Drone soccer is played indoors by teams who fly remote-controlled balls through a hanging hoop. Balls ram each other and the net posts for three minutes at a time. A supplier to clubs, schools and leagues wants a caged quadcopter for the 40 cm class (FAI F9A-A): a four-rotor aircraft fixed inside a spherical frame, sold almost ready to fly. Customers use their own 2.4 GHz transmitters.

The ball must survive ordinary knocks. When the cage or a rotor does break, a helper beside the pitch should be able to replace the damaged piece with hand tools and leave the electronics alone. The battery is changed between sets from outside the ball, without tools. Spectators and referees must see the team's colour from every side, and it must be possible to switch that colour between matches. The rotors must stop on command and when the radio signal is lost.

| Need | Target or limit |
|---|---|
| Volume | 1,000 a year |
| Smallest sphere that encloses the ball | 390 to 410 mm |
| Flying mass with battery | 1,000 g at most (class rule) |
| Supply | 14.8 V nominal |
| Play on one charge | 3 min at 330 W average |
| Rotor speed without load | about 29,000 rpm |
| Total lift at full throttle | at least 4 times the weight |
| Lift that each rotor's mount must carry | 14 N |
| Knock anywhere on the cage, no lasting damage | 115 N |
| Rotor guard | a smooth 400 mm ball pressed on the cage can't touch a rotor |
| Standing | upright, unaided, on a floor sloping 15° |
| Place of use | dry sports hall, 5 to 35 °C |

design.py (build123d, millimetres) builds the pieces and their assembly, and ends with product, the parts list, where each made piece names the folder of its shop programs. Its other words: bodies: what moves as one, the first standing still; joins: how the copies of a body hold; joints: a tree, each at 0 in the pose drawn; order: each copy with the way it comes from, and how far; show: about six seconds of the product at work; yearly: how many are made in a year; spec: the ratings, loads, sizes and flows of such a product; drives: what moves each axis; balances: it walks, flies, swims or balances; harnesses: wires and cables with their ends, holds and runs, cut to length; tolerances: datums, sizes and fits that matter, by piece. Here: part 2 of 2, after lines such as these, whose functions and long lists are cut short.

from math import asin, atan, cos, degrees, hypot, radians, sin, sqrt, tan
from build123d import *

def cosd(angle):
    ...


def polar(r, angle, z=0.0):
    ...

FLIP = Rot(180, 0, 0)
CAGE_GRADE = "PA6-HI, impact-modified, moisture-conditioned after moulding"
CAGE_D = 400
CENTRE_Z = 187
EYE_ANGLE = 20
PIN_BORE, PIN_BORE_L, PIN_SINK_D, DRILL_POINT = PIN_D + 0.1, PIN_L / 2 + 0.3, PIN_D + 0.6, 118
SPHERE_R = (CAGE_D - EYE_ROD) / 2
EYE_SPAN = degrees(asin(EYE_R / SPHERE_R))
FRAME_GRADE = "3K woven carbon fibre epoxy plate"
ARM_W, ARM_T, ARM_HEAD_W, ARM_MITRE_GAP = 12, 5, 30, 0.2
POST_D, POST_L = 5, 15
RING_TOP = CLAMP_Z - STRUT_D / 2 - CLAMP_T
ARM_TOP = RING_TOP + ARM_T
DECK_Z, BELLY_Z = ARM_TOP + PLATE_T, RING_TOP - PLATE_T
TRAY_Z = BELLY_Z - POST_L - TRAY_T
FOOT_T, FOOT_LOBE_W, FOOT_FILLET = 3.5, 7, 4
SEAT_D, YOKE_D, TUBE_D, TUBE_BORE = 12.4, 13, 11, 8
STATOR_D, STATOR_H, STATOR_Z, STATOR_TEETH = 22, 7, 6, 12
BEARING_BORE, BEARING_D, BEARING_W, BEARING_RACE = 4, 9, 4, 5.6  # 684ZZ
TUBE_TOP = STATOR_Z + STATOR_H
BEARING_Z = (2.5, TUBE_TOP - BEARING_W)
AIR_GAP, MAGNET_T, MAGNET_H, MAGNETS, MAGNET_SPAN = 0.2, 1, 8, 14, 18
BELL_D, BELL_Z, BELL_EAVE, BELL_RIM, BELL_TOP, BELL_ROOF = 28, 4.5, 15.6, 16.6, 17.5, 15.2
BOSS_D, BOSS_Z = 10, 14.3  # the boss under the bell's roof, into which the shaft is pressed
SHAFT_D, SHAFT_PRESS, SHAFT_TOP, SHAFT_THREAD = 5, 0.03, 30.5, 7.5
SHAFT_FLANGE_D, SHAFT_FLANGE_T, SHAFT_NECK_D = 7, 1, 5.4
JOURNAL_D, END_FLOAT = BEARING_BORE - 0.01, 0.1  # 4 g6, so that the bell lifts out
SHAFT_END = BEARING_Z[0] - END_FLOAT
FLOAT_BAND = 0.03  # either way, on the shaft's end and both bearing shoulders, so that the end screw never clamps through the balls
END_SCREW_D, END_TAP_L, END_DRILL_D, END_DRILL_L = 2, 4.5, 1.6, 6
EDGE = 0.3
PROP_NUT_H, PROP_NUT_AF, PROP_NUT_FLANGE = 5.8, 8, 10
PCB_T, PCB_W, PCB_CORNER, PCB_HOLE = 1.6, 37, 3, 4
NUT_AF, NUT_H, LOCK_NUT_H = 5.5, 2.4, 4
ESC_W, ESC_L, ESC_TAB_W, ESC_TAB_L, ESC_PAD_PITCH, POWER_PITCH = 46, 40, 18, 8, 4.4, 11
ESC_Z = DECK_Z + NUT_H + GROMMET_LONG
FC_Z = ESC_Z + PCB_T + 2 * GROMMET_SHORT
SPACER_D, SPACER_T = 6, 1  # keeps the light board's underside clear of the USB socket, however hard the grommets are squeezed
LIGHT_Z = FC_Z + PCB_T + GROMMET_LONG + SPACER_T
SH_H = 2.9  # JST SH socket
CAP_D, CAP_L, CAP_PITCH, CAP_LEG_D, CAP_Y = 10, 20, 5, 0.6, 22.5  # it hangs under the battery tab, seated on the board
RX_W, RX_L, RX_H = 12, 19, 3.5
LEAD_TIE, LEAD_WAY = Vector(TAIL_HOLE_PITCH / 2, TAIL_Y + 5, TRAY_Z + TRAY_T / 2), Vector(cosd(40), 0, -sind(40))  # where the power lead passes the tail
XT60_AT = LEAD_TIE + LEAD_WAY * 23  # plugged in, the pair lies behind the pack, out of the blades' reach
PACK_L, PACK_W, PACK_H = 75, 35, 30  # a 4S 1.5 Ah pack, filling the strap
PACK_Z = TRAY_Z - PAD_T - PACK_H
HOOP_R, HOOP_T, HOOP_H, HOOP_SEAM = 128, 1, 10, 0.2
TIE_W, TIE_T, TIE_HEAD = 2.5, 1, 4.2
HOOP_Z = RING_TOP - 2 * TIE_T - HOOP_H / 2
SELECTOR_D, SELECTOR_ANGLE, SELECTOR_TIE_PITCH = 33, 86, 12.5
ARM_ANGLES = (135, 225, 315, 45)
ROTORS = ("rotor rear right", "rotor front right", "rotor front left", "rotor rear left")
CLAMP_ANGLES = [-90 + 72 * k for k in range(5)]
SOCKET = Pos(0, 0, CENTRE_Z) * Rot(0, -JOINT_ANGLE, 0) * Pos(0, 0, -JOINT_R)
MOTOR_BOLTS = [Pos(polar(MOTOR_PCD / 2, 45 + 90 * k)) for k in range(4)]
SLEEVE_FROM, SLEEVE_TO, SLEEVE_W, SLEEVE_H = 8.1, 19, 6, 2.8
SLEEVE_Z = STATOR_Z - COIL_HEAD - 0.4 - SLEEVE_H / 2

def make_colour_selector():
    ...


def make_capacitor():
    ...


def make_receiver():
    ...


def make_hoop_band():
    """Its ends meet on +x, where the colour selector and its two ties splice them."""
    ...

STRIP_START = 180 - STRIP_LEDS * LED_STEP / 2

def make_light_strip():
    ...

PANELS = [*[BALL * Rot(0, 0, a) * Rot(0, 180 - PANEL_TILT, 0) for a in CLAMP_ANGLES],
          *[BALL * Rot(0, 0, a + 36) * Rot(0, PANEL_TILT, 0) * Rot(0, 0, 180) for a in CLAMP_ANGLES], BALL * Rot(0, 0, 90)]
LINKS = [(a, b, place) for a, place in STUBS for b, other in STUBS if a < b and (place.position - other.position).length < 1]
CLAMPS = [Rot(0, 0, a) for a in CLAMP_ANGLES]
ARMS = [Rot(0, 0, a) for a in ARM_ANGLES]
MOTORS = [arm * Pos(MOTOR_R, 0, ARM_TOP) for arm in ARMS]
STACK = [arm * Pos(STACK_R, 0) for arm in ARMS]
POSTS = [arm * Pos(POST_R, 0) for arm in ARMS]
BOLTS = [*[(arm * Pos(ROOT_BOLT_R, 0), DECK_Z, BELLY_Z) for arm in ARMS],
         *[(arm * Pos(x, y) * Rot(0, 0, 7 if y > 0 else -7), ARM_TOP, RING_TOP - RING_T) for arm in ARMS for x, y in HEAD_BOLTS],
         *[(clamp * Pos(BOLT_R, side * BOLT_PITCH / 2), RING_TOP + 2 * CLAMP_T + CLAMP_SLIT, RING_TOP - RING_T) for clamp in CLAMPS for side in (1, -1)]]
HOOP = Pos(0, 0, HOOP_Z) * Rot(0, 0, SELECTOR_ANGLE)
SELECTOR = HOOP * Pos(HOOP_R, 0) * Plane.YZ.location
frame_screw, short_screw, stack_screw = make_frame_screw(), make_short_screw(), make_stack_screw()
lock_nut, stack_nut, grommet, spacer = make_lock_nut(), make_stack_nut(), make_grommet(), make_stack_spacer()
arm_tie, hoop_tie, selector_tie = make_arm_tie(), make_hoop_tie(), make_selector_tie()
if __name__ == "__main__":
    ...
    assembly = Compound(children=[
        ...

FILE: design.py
        *[place * seat * grommet for seat in (Pos(0, 0, ESC_Z), Pos(0, 0, FC_Z + PCB_T) * FLIP) for place in STACK],  # Grommet
        *[place * Pos(0, 0, LIGHT_Z - SPACER_T) * spacer for place in STACK],  # Stack spacer
        Pos(0, CAP_Y, ESC_Z) * make_capacitor(),  # Capacitor-1
        Pos(0, 0, BELLY_Z) * make_receiver(),  # Receiver-1
        HOOP * make_hoop_band(),  # Hoop band-1
        HOOP * make_light_strip(),  # Light strip-1
        SELECTOR * make_colour_selector(),  # Colour selector-1
        *[place * Pos(HOOP_R - HOOP_T + TIE_W / 2, 0, (ARM_TOP + RING_TOP - TIE_T) / 2) * Rot(0, 0, 90) * arm_tie for place in ARMS],  # Arm tie
        *[place * Pos(HOOP_R - HOOP_T + TIE_W / 2, 0, HOOP_Z + TIE_T / 2) * hoop_tie for place in ARMS],  # Hoop tie
        *[HOOP * Pos(HOOP_R + (PCB_T - HOOP_T - 0.2) / 2, side * SELECTOR_TIE_PITCH / 2) * selector_tie for side in (1, -1)],  # Selector tie
        *[place * Pos(0, 0, top) * frame_screw for place, top, _ in BOLTS],  # Frame screw
        *[place * Pos(0, 0, DECK_Z) * frame_screw for place in POSTS],  # Frame screw
        *[place * Pos(0, 0, under) * FLIP * lock_nut for place, _, under in BOLTS],  # Lock nut
        *[place * Pos(0, 0, LIGHT_Z + PCB_T) * lock_nut for place in STACK],  # Lock nut
        *[place * hole * Pos(0, 0, -ARM_T) * FLIP * short_screw for place in MOTORS for hole in MOTOR_BOLTS],  # Short screw
        *[place * Pos(0, 0, TRAY_Z) * FLIP * short_screw for place in POSTS],  # Short screw
        *[place * Pos(0, 0, BELLY_Z) * FLIP * stack_screw for place in STACK],  # Stack screw
        *[place * Pos(0, 0, DECK_Z) * stack_nut for place in STACK],  # Stack nut
    ])


# ---------------------------------------------------------------- product
def copies(name, first, last):
    return [f"{name}-{n}" for n in range(first, last + 1)]


def share(name, n, each):
    """The copies of a piece that belong to the nth motor or panel."""
    return copies(name, each * (n - 1) + 1, each * n)


def put(what, way, travel):
    return {"put": [what] if isinstance(what, str) else what, "from": list(way), "travel": travel}


def thread(male, d, pitch, start, end, x=0, y=0):
    return {"male": male, "d": d, "pitch": pitch, "from": [x, y, start], "to": [x, y, end]}


def spot(place, x, y, z):
    return list((place * Pos(x, y, z)).position)


ABOVE, BELOW = (0, 0, 1), (0, 0, -1)
FOUR = range(1, 5)
PROPELLERS = ("Propeller CW-1", "Propeller CCW-1", "Propeller CW-2", "Propeller CCW-2")
CARBON = {"material": "phenolic laminate", "grade": FRAME_GRADE, "finish": "#26272a plastic"}
NYLON = {"material": "PA6", "grade": CAGE_GRADE}
STATOR = "wound stator 2207 12N14P for a sensorless brushless motor, 1950 rpm/V 14.8 V 40 A"
TIE = {"bought": "cable tie 2.5 x 100", "material": "PA6", "finish": "black plastic", "flexible": True, "grams": 0.2}

pieces = {
    "Cage base": {"folder": "cage_base", **NYLON, "finish": "white plastic"},
    "Cage panel": {"folder": "cage_panel", **NYLON, "finish": "white plastic"},
    "Panel connector": {"folder": "panel_connector", **NYLON, "finish": "#e6dfb4 plastic", "flexible": True},
    "Joint pin": {"bought": "pultruded carbon fibre rod 3 x 25", "material": "carbon fibre", "finish": "#26272a plastic", "grams": 0.27},
    "Cage clamp": {"bought": "nylon P-clip (R-type cable clamp) for 5.5 mm, 9.5 wide, M3", "material": "PA6", "finish": "black plastic", "flexible": True, "grams": 0.5},
    "Ring segment": {"folder": "ring_segment", **CARBON},
    "Arm": {"folder": "arm", **CARBON},
    "Centre plate": {"folder": "centre_plate", **CARBON},
    "Battery plate": {"folder": "battery_plate", **CARBON},
    "Grip pad": {"folder": "grip_pad", "material": "rubber EPDM", "finish": "black rubber"},
    "Motor base": {"folder": "motor_base", "material": "aluminium 7075-T6", "finish": "#8e1f33 anodised aluminium",
                   "threads": [thread(False, 3, 0.5, 0, FOOT_T, h.position.X, h.position.Y) for h in MOTOR_BOLTS]},
    "Motor bell": {"folder": "motor_bell", "material": "aluminium 7075-T6", "finish": "#8e1f33 anodised aluminium"},
    "Motor shaft": {"folder": "motor_shaft", "material": "stainless steel 303", "finish": "stainless steel",
                    "threads": [thread(True, SHAFT_D, 0.8, SHAFT_TOP, SHAFT_TOP - SHAFT_THREAD), thread(False, END_SCREW_D, 0.4, SHAFT_END, SHAFT_END + END_TAP_L)]},
    "Flux ring": {"folder": "flux_ring", "material": "mild steel S235", "finish": "nickel"},
    "Propeller CW": {"folder": "propeller_cw", "material": "PC", "finish": "#f7808f plastic"},
    "Propeller CCW": {"folder": "propeller_ccw", "material": "PC", "finish": "#f7808f plastic"},
    "Hoop band": {"folder": "hoop_band", "material": "PET", "finish": "white plastic", "flexible": True},
    "Flight controller": {"folder": "flight_controller", "material": "FR4", "finish": "black plastic"},
    "Light board": {"folder": "light_board", "material": "FR4", "finish": "white plastic"},
    "Colour selector": {"folder": "colour_selector", "material": "FR4", "finish": "white plastic"},
    "Stator core": {"bought": STATOR, "material": "electrical steel M270-35A", "finish": "blackened steel", "grams": 8.5},
    "Stator winding": {"bought": STATOR, "material": "copper", "finish": "copper", "grams": 5.5},
    "Lead sleeve": {"bought": STATOR, "material": "PVC", "finish": "black plastic", "grams": 0.4},
    "Magnet": {"bought": "arc magnet N52SH 8 x 3.8 x 1", "material": "neodymium", "finish": "nickel", "grams": 0.22},
    "Bearing outer ring": {"bought": "BEARING 684"},
    "Bearing inner ring": {"bought": "BEARING 684"},  # slides on the shaft and is held by the balls, which are left undrawn
    "Shaft washer": {"bought": "brass thrust washer 2.2 x 5.5 x 0.5", "material": "brass C260", "finish": "brass", "grams": 0.1},
    "Shaft screw, thread lock": {"bought": "ISO7045 M2x4"},
    "Propeller nut": {"bought": "flanged aluminium nylon-insert lock nut M5", "material": "aluminium 6061-T6", "finish": "#b3202f anodised aluminium",
                      "grams": 0.6, "threads": [thread(False, SHAFT_D, 0.8, 0, PROP_NUT_H)]},
    "Speed controller": {"bought": "4-in-1 brushless speed controller (ESC) 60 A, 3-6S, sensorless, 30.5 mm pattern, 10-way socket", "material": "FR4", "finish": "#1b1c1e plastic", "grams": 14},
    "Capacitor": {"bought": "low-ESR electrolytic capacitor 1000 uF 35 V, 10 x 20", "finish": "black plastic", "grams": 3},
    "Receiver": {"bought": "2.4 GHz radio receiver 5 V 0.3 W with fail-safe, sleeved, on foam tape", "finish": "black plastic", "grams": 1.5},
    "Grommet": {"bought": "silicone stack grommet M3 for a 4 mm hole", "material": "silicone", "finish": "#e8834f rubber", "grams": 0.15},
    "Stack spacer": {"bought": "nylon spacer washer 3.2 x 6 x 1", "material": "PA6", "finish": "white plastic", "grams": 0.02},
    "Battery": {"bought": "LiPo battery 4S 14.8 V 1.5 Ah 100C", "finish": "#1d1e20 plastic", "grams": 168},
    "Battery strap": {"bought": "hook-and-loop battery strap 20 x 250", "material": "fabric", "finish": "black fabric", "flexible": True, "grams": 5},
    "Light strip": {"bought": "self-adhesive RGB LED strip 5050, 12 V 10 W, 60 LEDs a metre, 10 x 750", "finish": "#f4f1ee plastic", "flexible": True, "grams": 12},
    "Arm tie": TIE,
    "Hoop tie": TIE,
    "Selector tie": TIE,
    "Standoff": {"bought": "round aluminium standoff M3 x 15, tapped through", "material": "aluminium 6061-T6", "finish": "black anodised aluminium", "grams": 0.6,
                 "threads": [thread(False, 3, 0.5, 0, POST_L)]},
    # Screws into motor feet and standoffs, and the plain stack nuts, are set in medium thread lock
    "Frame screw": {"bought": "ISO7045 M3x14"},
    "Short screw": {"bought": "ISO7380 M3x8"},
    "Stack screw": {"bought": "ISO7045 M3x35"},
    "Lock nut": {"bought": "aluminium nylon-insert lock nut M3, 5.5 across flats, 4 high", "material": "aluminium 6061-T6", "finish": "anodised aluminium",
                 "grams": 0.18, "threads": [thread(False, 3, 0.5, 0, NUT_H)]},
    "Stack nut": {"bought": "ISO4032 M3"},
}

joins = [
    *[[f"Panel connector-{n}", f"Cage panel-{p}", "snap"] for n, (a, b, _) in enumerate(LINKS, 1) for p in (a, b)],
    *[[f"Cage panel-{n}", "Cage base-1", "snap"] for n in range(1, 6)],
    *[[clip, f"Cage panel-{n}", "clamp"] for n in range(1, 6) for clip in share("Cage clamp", n, 2)],
    *[[f"Stator core-{n}", f"Motor base-{n}", "glue"] for n in FOUR],
    *[[ring, f"Motor base-{n}", "press"] for n in FOUR for ring in share("Bearing outer ring", n, 2)],  # lightly, to a shoulder, with retaining compound
    *[[f"Motor shaft-{n}", f"Motor bell-{n}", "press"] for n in FOUR],
    *[[f"Flux ring-{n}", f"Motor bell-{n}", "glue"] for n in FOUR],
    *[[one, f"Flux ring-{n}", "glue"] for n in FOUR for one in share("Magnet", n, MAGNETS)],
    ["Capacitor-1", "Speed controller-1", "solder"],
    ["Capacitor-1", "Speed controller-1", "glue"],  # its foot is bedded in neutral-cure silicone
    ["Receiver-1", "Centre plate-1", "glue"],  # double-sided foam tape
    ["Grip pad-1", "Battery plate-1", "glue"],
    ["Battery strap-1", "Battery-1", "tie"],  # drawn through its buckle and closed by hook and loop
    ["Light strip-1", "Hoop band-1", "glue"],
    *[[f"Arm tie-{n}", f"Arm-{n}", "tie"] for n in FOUR],
    *[[f"Hoop tie-{n}", held, "tie"] for n in FOUR for held in (f"Arm tie-{n}", "Hoop band-1")],
    *[[tie, held, "tie"] for tie in copies("Selector tie", 1, 2) for held in ("Hoop band-1", "Colour selector-1")],
]

# The shaft's seat in the bell is 5 H7/u6: it holds the shaft while the propeller's lock nut is run on and off
tolerances = {
    "Motor shaft": {"general": "ISO 2768-mK", "datums": [[(JOURNAL_D + SHAFT_NECK_D) / 4, 0, TUBE_TOP], [JOURNAL_D / 2, 0, BEARING_Z[1]]],
                    "features": [{"at": [(SHAFT_D + SHAFT_PRESS) / 2, 0, (BOSS_Z + BELL_TOP) / 2], "size": "h6"},
                                 {"at": [(END_SCREW_D + JOURNAL_D) / 4, 0, SHAFT_END], "place": FLOAT_BAND}]},
    "Motor base": {"general": "ISO 2768-mK",
                   "features": [{"at": [(TUBE_BORE + EDGE) / 2, 0, z], "place": FLOAT_BAND} for z in (BEARING_Z[0] + BEARING_W, BEARING_Z[1])]},
}


def motor_steps(n):
    """The magnets are pushed home into the bell's comb; once the glue has set, the rotor is balanced with putty to G6.3."""
    lower, upper = zip(share("Bearing outer ring", n, 2), share("Bearing inner ring", n, 2))
    return [
        {"group": f"bell {n}", "steps": [{"put": [f"Motor bell-{n}"]}, put(f"Motor shaft-{n}", BELOW, 35), put(f"Flux ring-{n}", BELOW, 20),
                                         put(share("Magnet", n, MAGNETS), BELOW, 20)]},
        {"group": f"motor {n}", "steps": [{"put": [f"Motor base-{n}"]}, put(list(lower), BELOW, 12), put(list(upper), ABOVE, 12),
                                          put([f"Stator core-{n}", f"Stator winding-{n}", f"Lead sleeve-{n}"], ABOVE, 20), put(f"@bell {n}", ABOVE, 25),
                                          put(f"Shaft washer-{n}", BELOW, 10), put(f"Shaft screw, thread lock-{n}", BELOW, 12)]},
        put(f"@motor {n}", ABOVE, 40), put(share("Short screw", n, 4), BELOW, 30)]


def panel_steps(n):
    """A panel is sprung onto the pins that wait for it; then its free stubs take their pins and connectors."""
    way = Plane(CLAMPS[n - 1] * SOCKET).x_dir if n <= 5 else Plane(PANELS[n - 1]).z_dir
    # The lattice is bent by hand until each waiting pin stands clear of its stub
    waiting = {f"Joint pin-{k}": Plane(place).x_dir * -PIN_BORE_L for k, (_, last, place) in enumerate(LINKS, 1) if last == n}
    return [{**put(f"Cage panel-{n}", way, 120), "aside": waiting},
            *[put(f"{piece}-{k}", Plane(place).x_dir, 25) for k, (first, _, place) in enumerate(LINKS, 1) if first == n for piece in ("Joint pin", "Panel connector")]]


def bolt_steps(numbers, room=15):
    return [put([f"Frame screw-{k}" for k in numbers], ABOVE, 25), put([f"Lock nut-{k}" for k in numbers], BELOW, room)]


def root_steps(n):
    """The three screws of an arm's root. They are left snug, and tightened once the ring has set the arms square."""
    return [*bolt_steps([n]), put(f"Frame screw-{len(BOLTS) + n}", ABOVE, 25), put(f"Standoff-{n}", BELOW, 25),
            put(f"Stack screw-{n}", BELOW, 55), put(f"Stack nut-{n}", ABOVE, 35)]


def ring_steps(n):
    """A quarter of the ring is held under arm n and the next one, and bolted to both."""
    here, there = 4 * n + 1, 4 * (n % 4 + 1) + 2
    return [put(f"Ring segment-{n}", BELOW, 25), *bolt_steps([here, here + 2, there, there + 2])]


def clamp_steps(n):
    return [put(share("Cage clamp", n, 2), polar(1, CLAMP_ANGLES[n - 1]), 25), *bolt_steps([19 + 2 * n, 20 + 2 * n], 8)]


order = [
    {"put": ["Centre plate-1"]}, put("Arm-1", ABOVE, 20), put("Centre plate-2", ABOVE, 20), *root_steps(1),
    *[step for n in (2, 3, 4) for step in (put(f"Arm-{n}", polar(1, ARM_ANGLES[n - 1]), 60), *root_steps(n))],
    *[step for n in FOUR for step in ring_steps(n)],
    *[step for n in FOUR for step in motor_steps(n)],
    {"group": "speed controller", "steps": [{"put": ["Speed controller-1"]}, put(copies("Grommet", 1, 4), BELOW, 12), put("Capacitor-1", BELOW, 15)]},
    put("@speed controller", ABOVE, 40),
    put("Receiver-1", BELOW, 25),
    {"group": "flight controller", "steps": [{"put": ["Flight controller-1"]}, put(copies("Grommet", 5, 8), ABOVE, 12)]},
    put("@flight controller", ABOVE, 30),
    put(copies("Stack spacer", 1, 4), ABOVE, 15), put("Light board-1", ABOVE, 25), put(copies("Lock nut", 31, 34), ABOVE, 15),
    {"group": "hoop", "steps": [{"put": ["Hoop band-1"]}, {"put": ["Light strip-1"], "in_place": "wound"}, put("Colour selector-1", polar(1, SELECTOR_ANGLE), 15),
                                {"put": copies("Selector tie", 1, 2), "in_place": "tied"}]},
    {"put": copies("Arm tie", 1, 4), "in_place": "tied"},
    put("@hoop", BELOW, 45),
    {"put": copies("Hoop tie", 1, 4), "in_place": "tied"},
    put("Battery plate-1", BELOW, 20), put(copies("Short screw", 17, 20), BELOW, 20), put("Grip pad-1", BELOW, 15),
    *panel_steps(1), *clamp_steps(1), put("Cage base-1", -Plane(CLAMPS[0] * SOCKET).x_dir, 60),
    *[step for n in range(2, 6) for step in (*panel_steps(n), *clamp_steps(n))],
    put(list(PROPELLERS), ABOVE, 30), put(copies("Propeller nut", 1, 4), ABOVE, 20),
    *[step for n in range(6, 12) for step in panel_steps(n)],
    put("Battery-1", BELOW, 140),
    {"put": ["Battery strap-1"], "in_place": "wound"},
]

# Rails
#   VBAT    14.8 V (16.8 V full, 13.2 V sagged) from the pack through AWG12 and the XT60 pair: 14 A in a hover, 22 to 25 A in play, 100 A in bursts at full throttle.
#           By the speed controller's shunt, the flight controller holds the pack to 100 A, and to 60 A after 2 s. The plug is the hard isolation.
#           Two contacts for each pole of the stack lead feed the flight controller: 1.45 A with all lights white on a sagged pack, 0.73 A a contact.
#   VFUSED  behind the 1 A fuse F1: the 5 V converter, 0.5 A at most.
#   +5V     converter, 2 A: receiver 0.06 A; its +3V3 regulator, for controller and sensors, 0.1 A.
#   +5V_LED behind the 1.5 A fuse F3: light board, 1 A in white.
#   VLIGHT  behind the hoop's own 1.5 A fuse F2: the 12 V converter, 0.95 A at most.
#   +12V    converter, 2 A: light strip, 0.3 A for each of red, green and blue, and tail light, 0.07 A.
# As on such aircraft, pack and drives have no fuse or cut-out: the flight controller watches voltage and current, and the pack is charged outside the ball.
# Each motor: one 60 A bridge of the speed controller, by its three leads; the bridge senses the rotor and brakes it, so there is no encoder or brake.
# Throttle, current and telemetry: the stack lead. Gyro and barometer: on the flight controller.
# Stop: the transmitter's arming switch, or a lost signal, reaches the flight controller by the receiver lead and cuts all four bridges.
def motor_leads(n):
    motor, arm = MOTORS[n - 1], ARMS[n - 1]
    sx, sy = (1 if v > 0 else -1 for v in (motor.position.X, motor.position.Y))
    inward, top = -Plane(arm).x_dir, ESC_Z + PCB_T + 1
    pads = {str(k + 1): [sx * (ESC_W / 2 - 2), sy * (k + 0.5) * ESC_PAD_PITCH, top] for k in range(3)}
    return {"name": f"Motor {n} leads", "after": "@speed controller",
            "ends": {"motor": {"on": f"Lead sleeve-{n}", "by": "lead", "at": spot(motor, -SLEEVE_TO, 0, SLEEVE_Z), "out": inward,
                               "row": Plane(arm).y_dir * sx * sy, "pitch": 2},
                     "esc": {"on": "Speed controller-1", "by": "solder", "at": pads["2"], "out": [sx * 0.6, sy * 0.8, 0], "pins": pads}},
            "holds": {"tape": {"by": "tape", "on": f"Arm-{n}", "at": spot(arm, 70, 0, ARM_TOP + 2.2), "along": inward}},
            "runs": [{"via": ["motor", 17.5, "tape", 51, [sx * 39, sy * 31, ARM_TOP + 4], [sx * 30, sy * 19, ESC_Z], "esc"], "cover": "tape"}],
            "wires": [[f"M{n}_{phase}", f"motor.{k}", f"esc.{k}", "AWG20 black silicone", 8] for k, phase in enumerate("UVW", 1)]}


def signal_wires(nets, colours, amps):
    return [[net, f"a.{k}", f"b.{k}", f"AWG{28 if load >= 0.5 else 30} {colour} silicone", load] for k, (net, colour, load) in enumerate(zip(nets, colours.split(), amps), 1)]


POWER_WIRES = [["VBAT", "a.1", "b.1", "AWG12 red silicone", 25], ["GND", "a.2", "b.2", "AWG12 black silicone", 25]]
PLUG_ROW = LEAD_WAY.cross(Vector(0, 1, 0))
INSIDE_HOOP = HOOP_R - HOOP_T - 1.3
harnesses = [
    *[motor_leads(n) for n in FOUR],
    {"name": "Power lead", "after": "@speed controller",
     "ends": {"a": {"on": "Speed controller-1", "by": "solder", "at": [0, ESC_L / 2 + 3, ESC_Z + PCB_T + 2.4], "out": [0, 1, 0], "row": [1, 0, 0], "pitch": POWER_PITCH},
              "b": {"by": "XT60", "at": XT60_AT, "out": -LEAD_WAY, "row": PLUG_ROW, "mates": "Battery lead.b"}},
     "holds": {"tail": {"tie": "Battery plate-1", "at": LEAD_TIE, "along": LEAD_WAY, "after": "Battery plate-1"}},
     "runs": [["a", 48, "tail", 9, "b"]], "wires": POWER_WIRES},
    {"name": "Battery lead", "after": "Battery strap-1",
     "ends": {"a": {"on": "Battery-1", "by": "lead", "at": [PACK_L / 2, PACK_W / 2 - 3.5, PACK_Z + 9], "out": [1, 0, 0], "row": [0, 0, 1], "pitch": 5},
              "b": {"by": "XT60", "at": XT60_AT, "out": LEAD_WAY, "row": PLUG_ROW, "mates": "Power lead.b"}},
     "runs": [["a", 70, [56, 20, PACK_Z + 3], [52, 36, PACK_Z - 3], "b"]], "wires": POWER_WIRES},
    {"name": "Balance lead", "after": "Battery strap-1",  # for the outside charger; it ends in a JST XH 5 housing, which is left off
     "ends": {"a": {"on": "Battery-1", "by": "lead", "at": [PACK_L / 2 - 14, PACK_W / 2, PACK_Z + 5], "out": [0, 1, 0], "row": [1, 0, 0], "pitch": 1.4},
              "b": {"by": "open", "at": [PACK_L / 2 - 22, PACK_W / 2 + 30, PACK_Z + 1], "out": [0, -1, 0], "row": [1, 0, 0], "pitch": 2.5}},
     "runs": [["a", 32, "b"]],
     "wires": [[f"CELL{k}", f"a.{k + 1}", f"b.{k + 1}", f"AWG26 {'red' if k == 4 else 'black'} silicone", 0.3] for k in range(5)]},
    {"name": "Stack lead", "after": "@flight controller",
     "ends": {"a": {"board": "Flight controller-1", "ref": "J1"},
              "b": {"on": "Speed controller-1", "by": "JST SH 10", "at": [0, -ESC_L / 2, ESC_Z - SH_H / 2], "out": [0, -1, 0], "row": [-1, 0, 0]}},
     "runs": [["a", 22, [-3, -30, ESC_Z + 1.5], "b"]],
     "wires": signal_wires(("VBAT", "VBAT", "GND", "GND", "M1", "M2", "M3", "M4", "CURRENT", "TELEMETRY"),
                           "red red black black white white white white yellow green", [0.75] * 4 + [0.01] * 6)},
    {"name": "Light board lead", "after": "Light board-1",
     "ends": {"a": {"board": "Flight controller-1", "ref": "J2"}, "b": {"board": "Light board-1", "ref": "J1"}},
     "runs": [["a", 17, [4, -26, LIGHT_Z - 2], "b"]], "wires": signal_wires(("+5V_LED>+5V", "+5V_LED>+5V", "LED_DATA", "GND", "GND"), "red red white black black", (0.5, 0.5, 0.01, 0.5, 0.5))},
    {"name": "Receiver lead", "after": "@flight controller",
     "ends": {"a": {"board": "Flight controller-1", "ref": "J3"},
              "b": {"on": "Receiver-1", "by": "lead", "at": [-2, RX_L / 2, BELLY_Z - RX_H / 2], "out": [0, 1, 0], "row": [-1, 0, 0], "pitch": 1}},
     "runs": [["a", 55, [-12, 28, ESC_Z + 5], [-12, 27, RING_TOP + 2], [-8, 16, BELLY_Z - 2.5], "b"]],
     "wires": signal_wires(("+5V", "GND", "RADIO_RX>TX", "RADIO_TX>RX"), "red black white yellow", (0.1, 0.1, 0.01, 0.01))},
    {"name": "Aerial", "after": "Receiver-1",
     "ends": {"a": {"on": "Receiver-1", "by": "lead", "at": [-3, -RX_L / 2, BELLY_Z - RX_H / 2], "out": [0, -1, 0]},
              "b": {"by": "open", "at": [22, -36, BELLY_Z - 2], "out": [-1, 0.3, 0]}},
     "runs": [["a", 42, [0, -24, BELLY_Z - 3], "b"]], "cables": [{"kind": "coax", "d": 1.13, "from": "a", "to": "b", "amps": 0.01}]},
    {"name": "Hoop lead", "after": "Hoop tie-1",
     "ends": {"a": {"board": "Flight controller-1", "ref": "J4"}, "b": {"board": "Colour selector-1", "ref": "J1", "out": polar(-1, SELECTOR_ANGLE)}},
     "holds": {**{name: {"by": "tape", "on": "Arm-1", "at": spot(ARMS[0], r, 0, RING_TOP - 1.3), "along": Plane(ARMS[0]).x_dir} for name, r in (("root", 63), ("arm", 82))},
               **{name: {"by": "tape", "on": "Hoop band-1", "at": polar(INSIDE_HOOP, a, HOOP_Z), "along": polar(1, a - 90)} for name, a in (("hoop", 114), ("rear", 103))}},
     "runs": [{"via": ["a", 57, [-31, 11, FC_Z - 1], [-41, 23, ARM_TOP + 1], [-41, 34, RING_TOP - 3], "root", 19.5, "arm", 65, polar(105, 124, HOOP_Z + 2), "hoop", 25, "rear",
                       50, polar(114, 93, HOOP_Z + 6), "b"], "cover": "twisted"}],
     "wires": signal_wires(("+12V", "+12V", "GND", "GND"), "red red black black", [0.5] * 4)},
    {"name": "Strip lead", "after": "Selector tie-1",
     "ends": {"a": {"board": "Colour selector-1", "ref": "J2", "out": polar(1, SELECTOR_ANGLE)},
              "b": {"on": "Light strip-1", "by": "solder", "at": polar(HOOP_R + 0.8, SELECTOR_ANGLE + STRIP_START + 1, HOOP_Z),
                    "out": polar(1, SELECTOR_ANGLE + STRIP_START - 50), "row": [0, 0, 1], "pitch": 2.2}},
     "runs": [["a", 45, polar(HOOP_R + 10, SELECTOR_ANGLE + 5, HOOP_Z - 10), "b"]],
     "wires": signal_wires(("+12V", "LINE_G", "LINE_R", "LINE_B"), "black green red blue", (0.9, 0.3, 0.3, 0.3))},
]

TOP_RPM = 29000  # without load; about 25,000 under the propeller, for 11 N of thrust
TOP_THRUST, KNOCK = 14, 115  # N: the motor's rating, and 12 g on the whole ball


def throttle(turns, seconds):
    """Each rotor's count of turns since the start; the diagonal pairs run opposite ways."""
    return {"move": {name: way * 360 * count for name, way, count in zip(ROTORS, (-1, 1, -1, 1), turns)}, "seconds": seconds, "steady": True}


product = {
    "name": "Drone soccer ball: caged quadcopter, 400 mm",
    "yearly": 1000,
    "pieces": pieces,
    "bodies": {"frame": [], **{name: [f"Motor bell-{n}", f"Motor shaft-{n}", f"Flux ring-{n}", *share("Magnet", n, MAGNETS), *share("Bearing inner ring", n, 2),
                                      f"Shaft washer-{n}", f"Shaft screw, thread lock-{n}", PROPELLERS[n - 1], f"Propeller nut-{n}"] for n, name in enumerate(ROTORS, 1)}},
    "joins": joins,
    "joints": [{"name": name, "type": "hinge", "on": "frame", "moves": name, "at": spot(motor, 0, 0, STATOR_Z + STATOR_H / 2), "axis": [0, 0, 1]}
               for name, motor in zip(ROTORS, MOTORS)],
    # 1950 rpm/V is 4.9 mN m an ampere: 0.1 N m at 20 A, 0.2 N m at 40 A
    "drives": [{"joint": name, "by": [f"Stator core-{n}", f"Flux ring-{n}"], "rated": 0.1, "peak": 0.2, "speed": TOP_RPM * 6, "brake": False}
               for n, name in enumerate(ROTORS, 1)],
    "balances": True,
    "order": order,
    "harnesses": harnesses,
    "tolerances": tolerances,
    "show": [{"light": True, "seconds": 0.5}, throttle((1, 1, 1, 1), 1), throttle((5, 5, 5, 5), 1.5), throttle((9, 7, 7, 9), 1),
             throttle((13, 11, 9, 11), 1), throttle((17, 13, 13, 13), 1)],
    "spec": {"size": [CAGE_D, CAGE_D, None], "grams": 957, "volts": 14.8, "watts": 330, "run_hours": 0.05, "rpm": TOP_RPM,
             "loads": [{"on": "Motor base-1", "newtons": TOP_THRUST, "way": ABOVE, "at": spot(MOTORS[0], 0, 0, TUBE_TOP)},
                       {"on": "Cage panel-11", "newtons": KNOCK, "way": BELOW, "at": [0, 0, CENTRE_Z + SPHERE_R * cosd(EYE_ANGLE - EYE_SPAN)]}]},
}
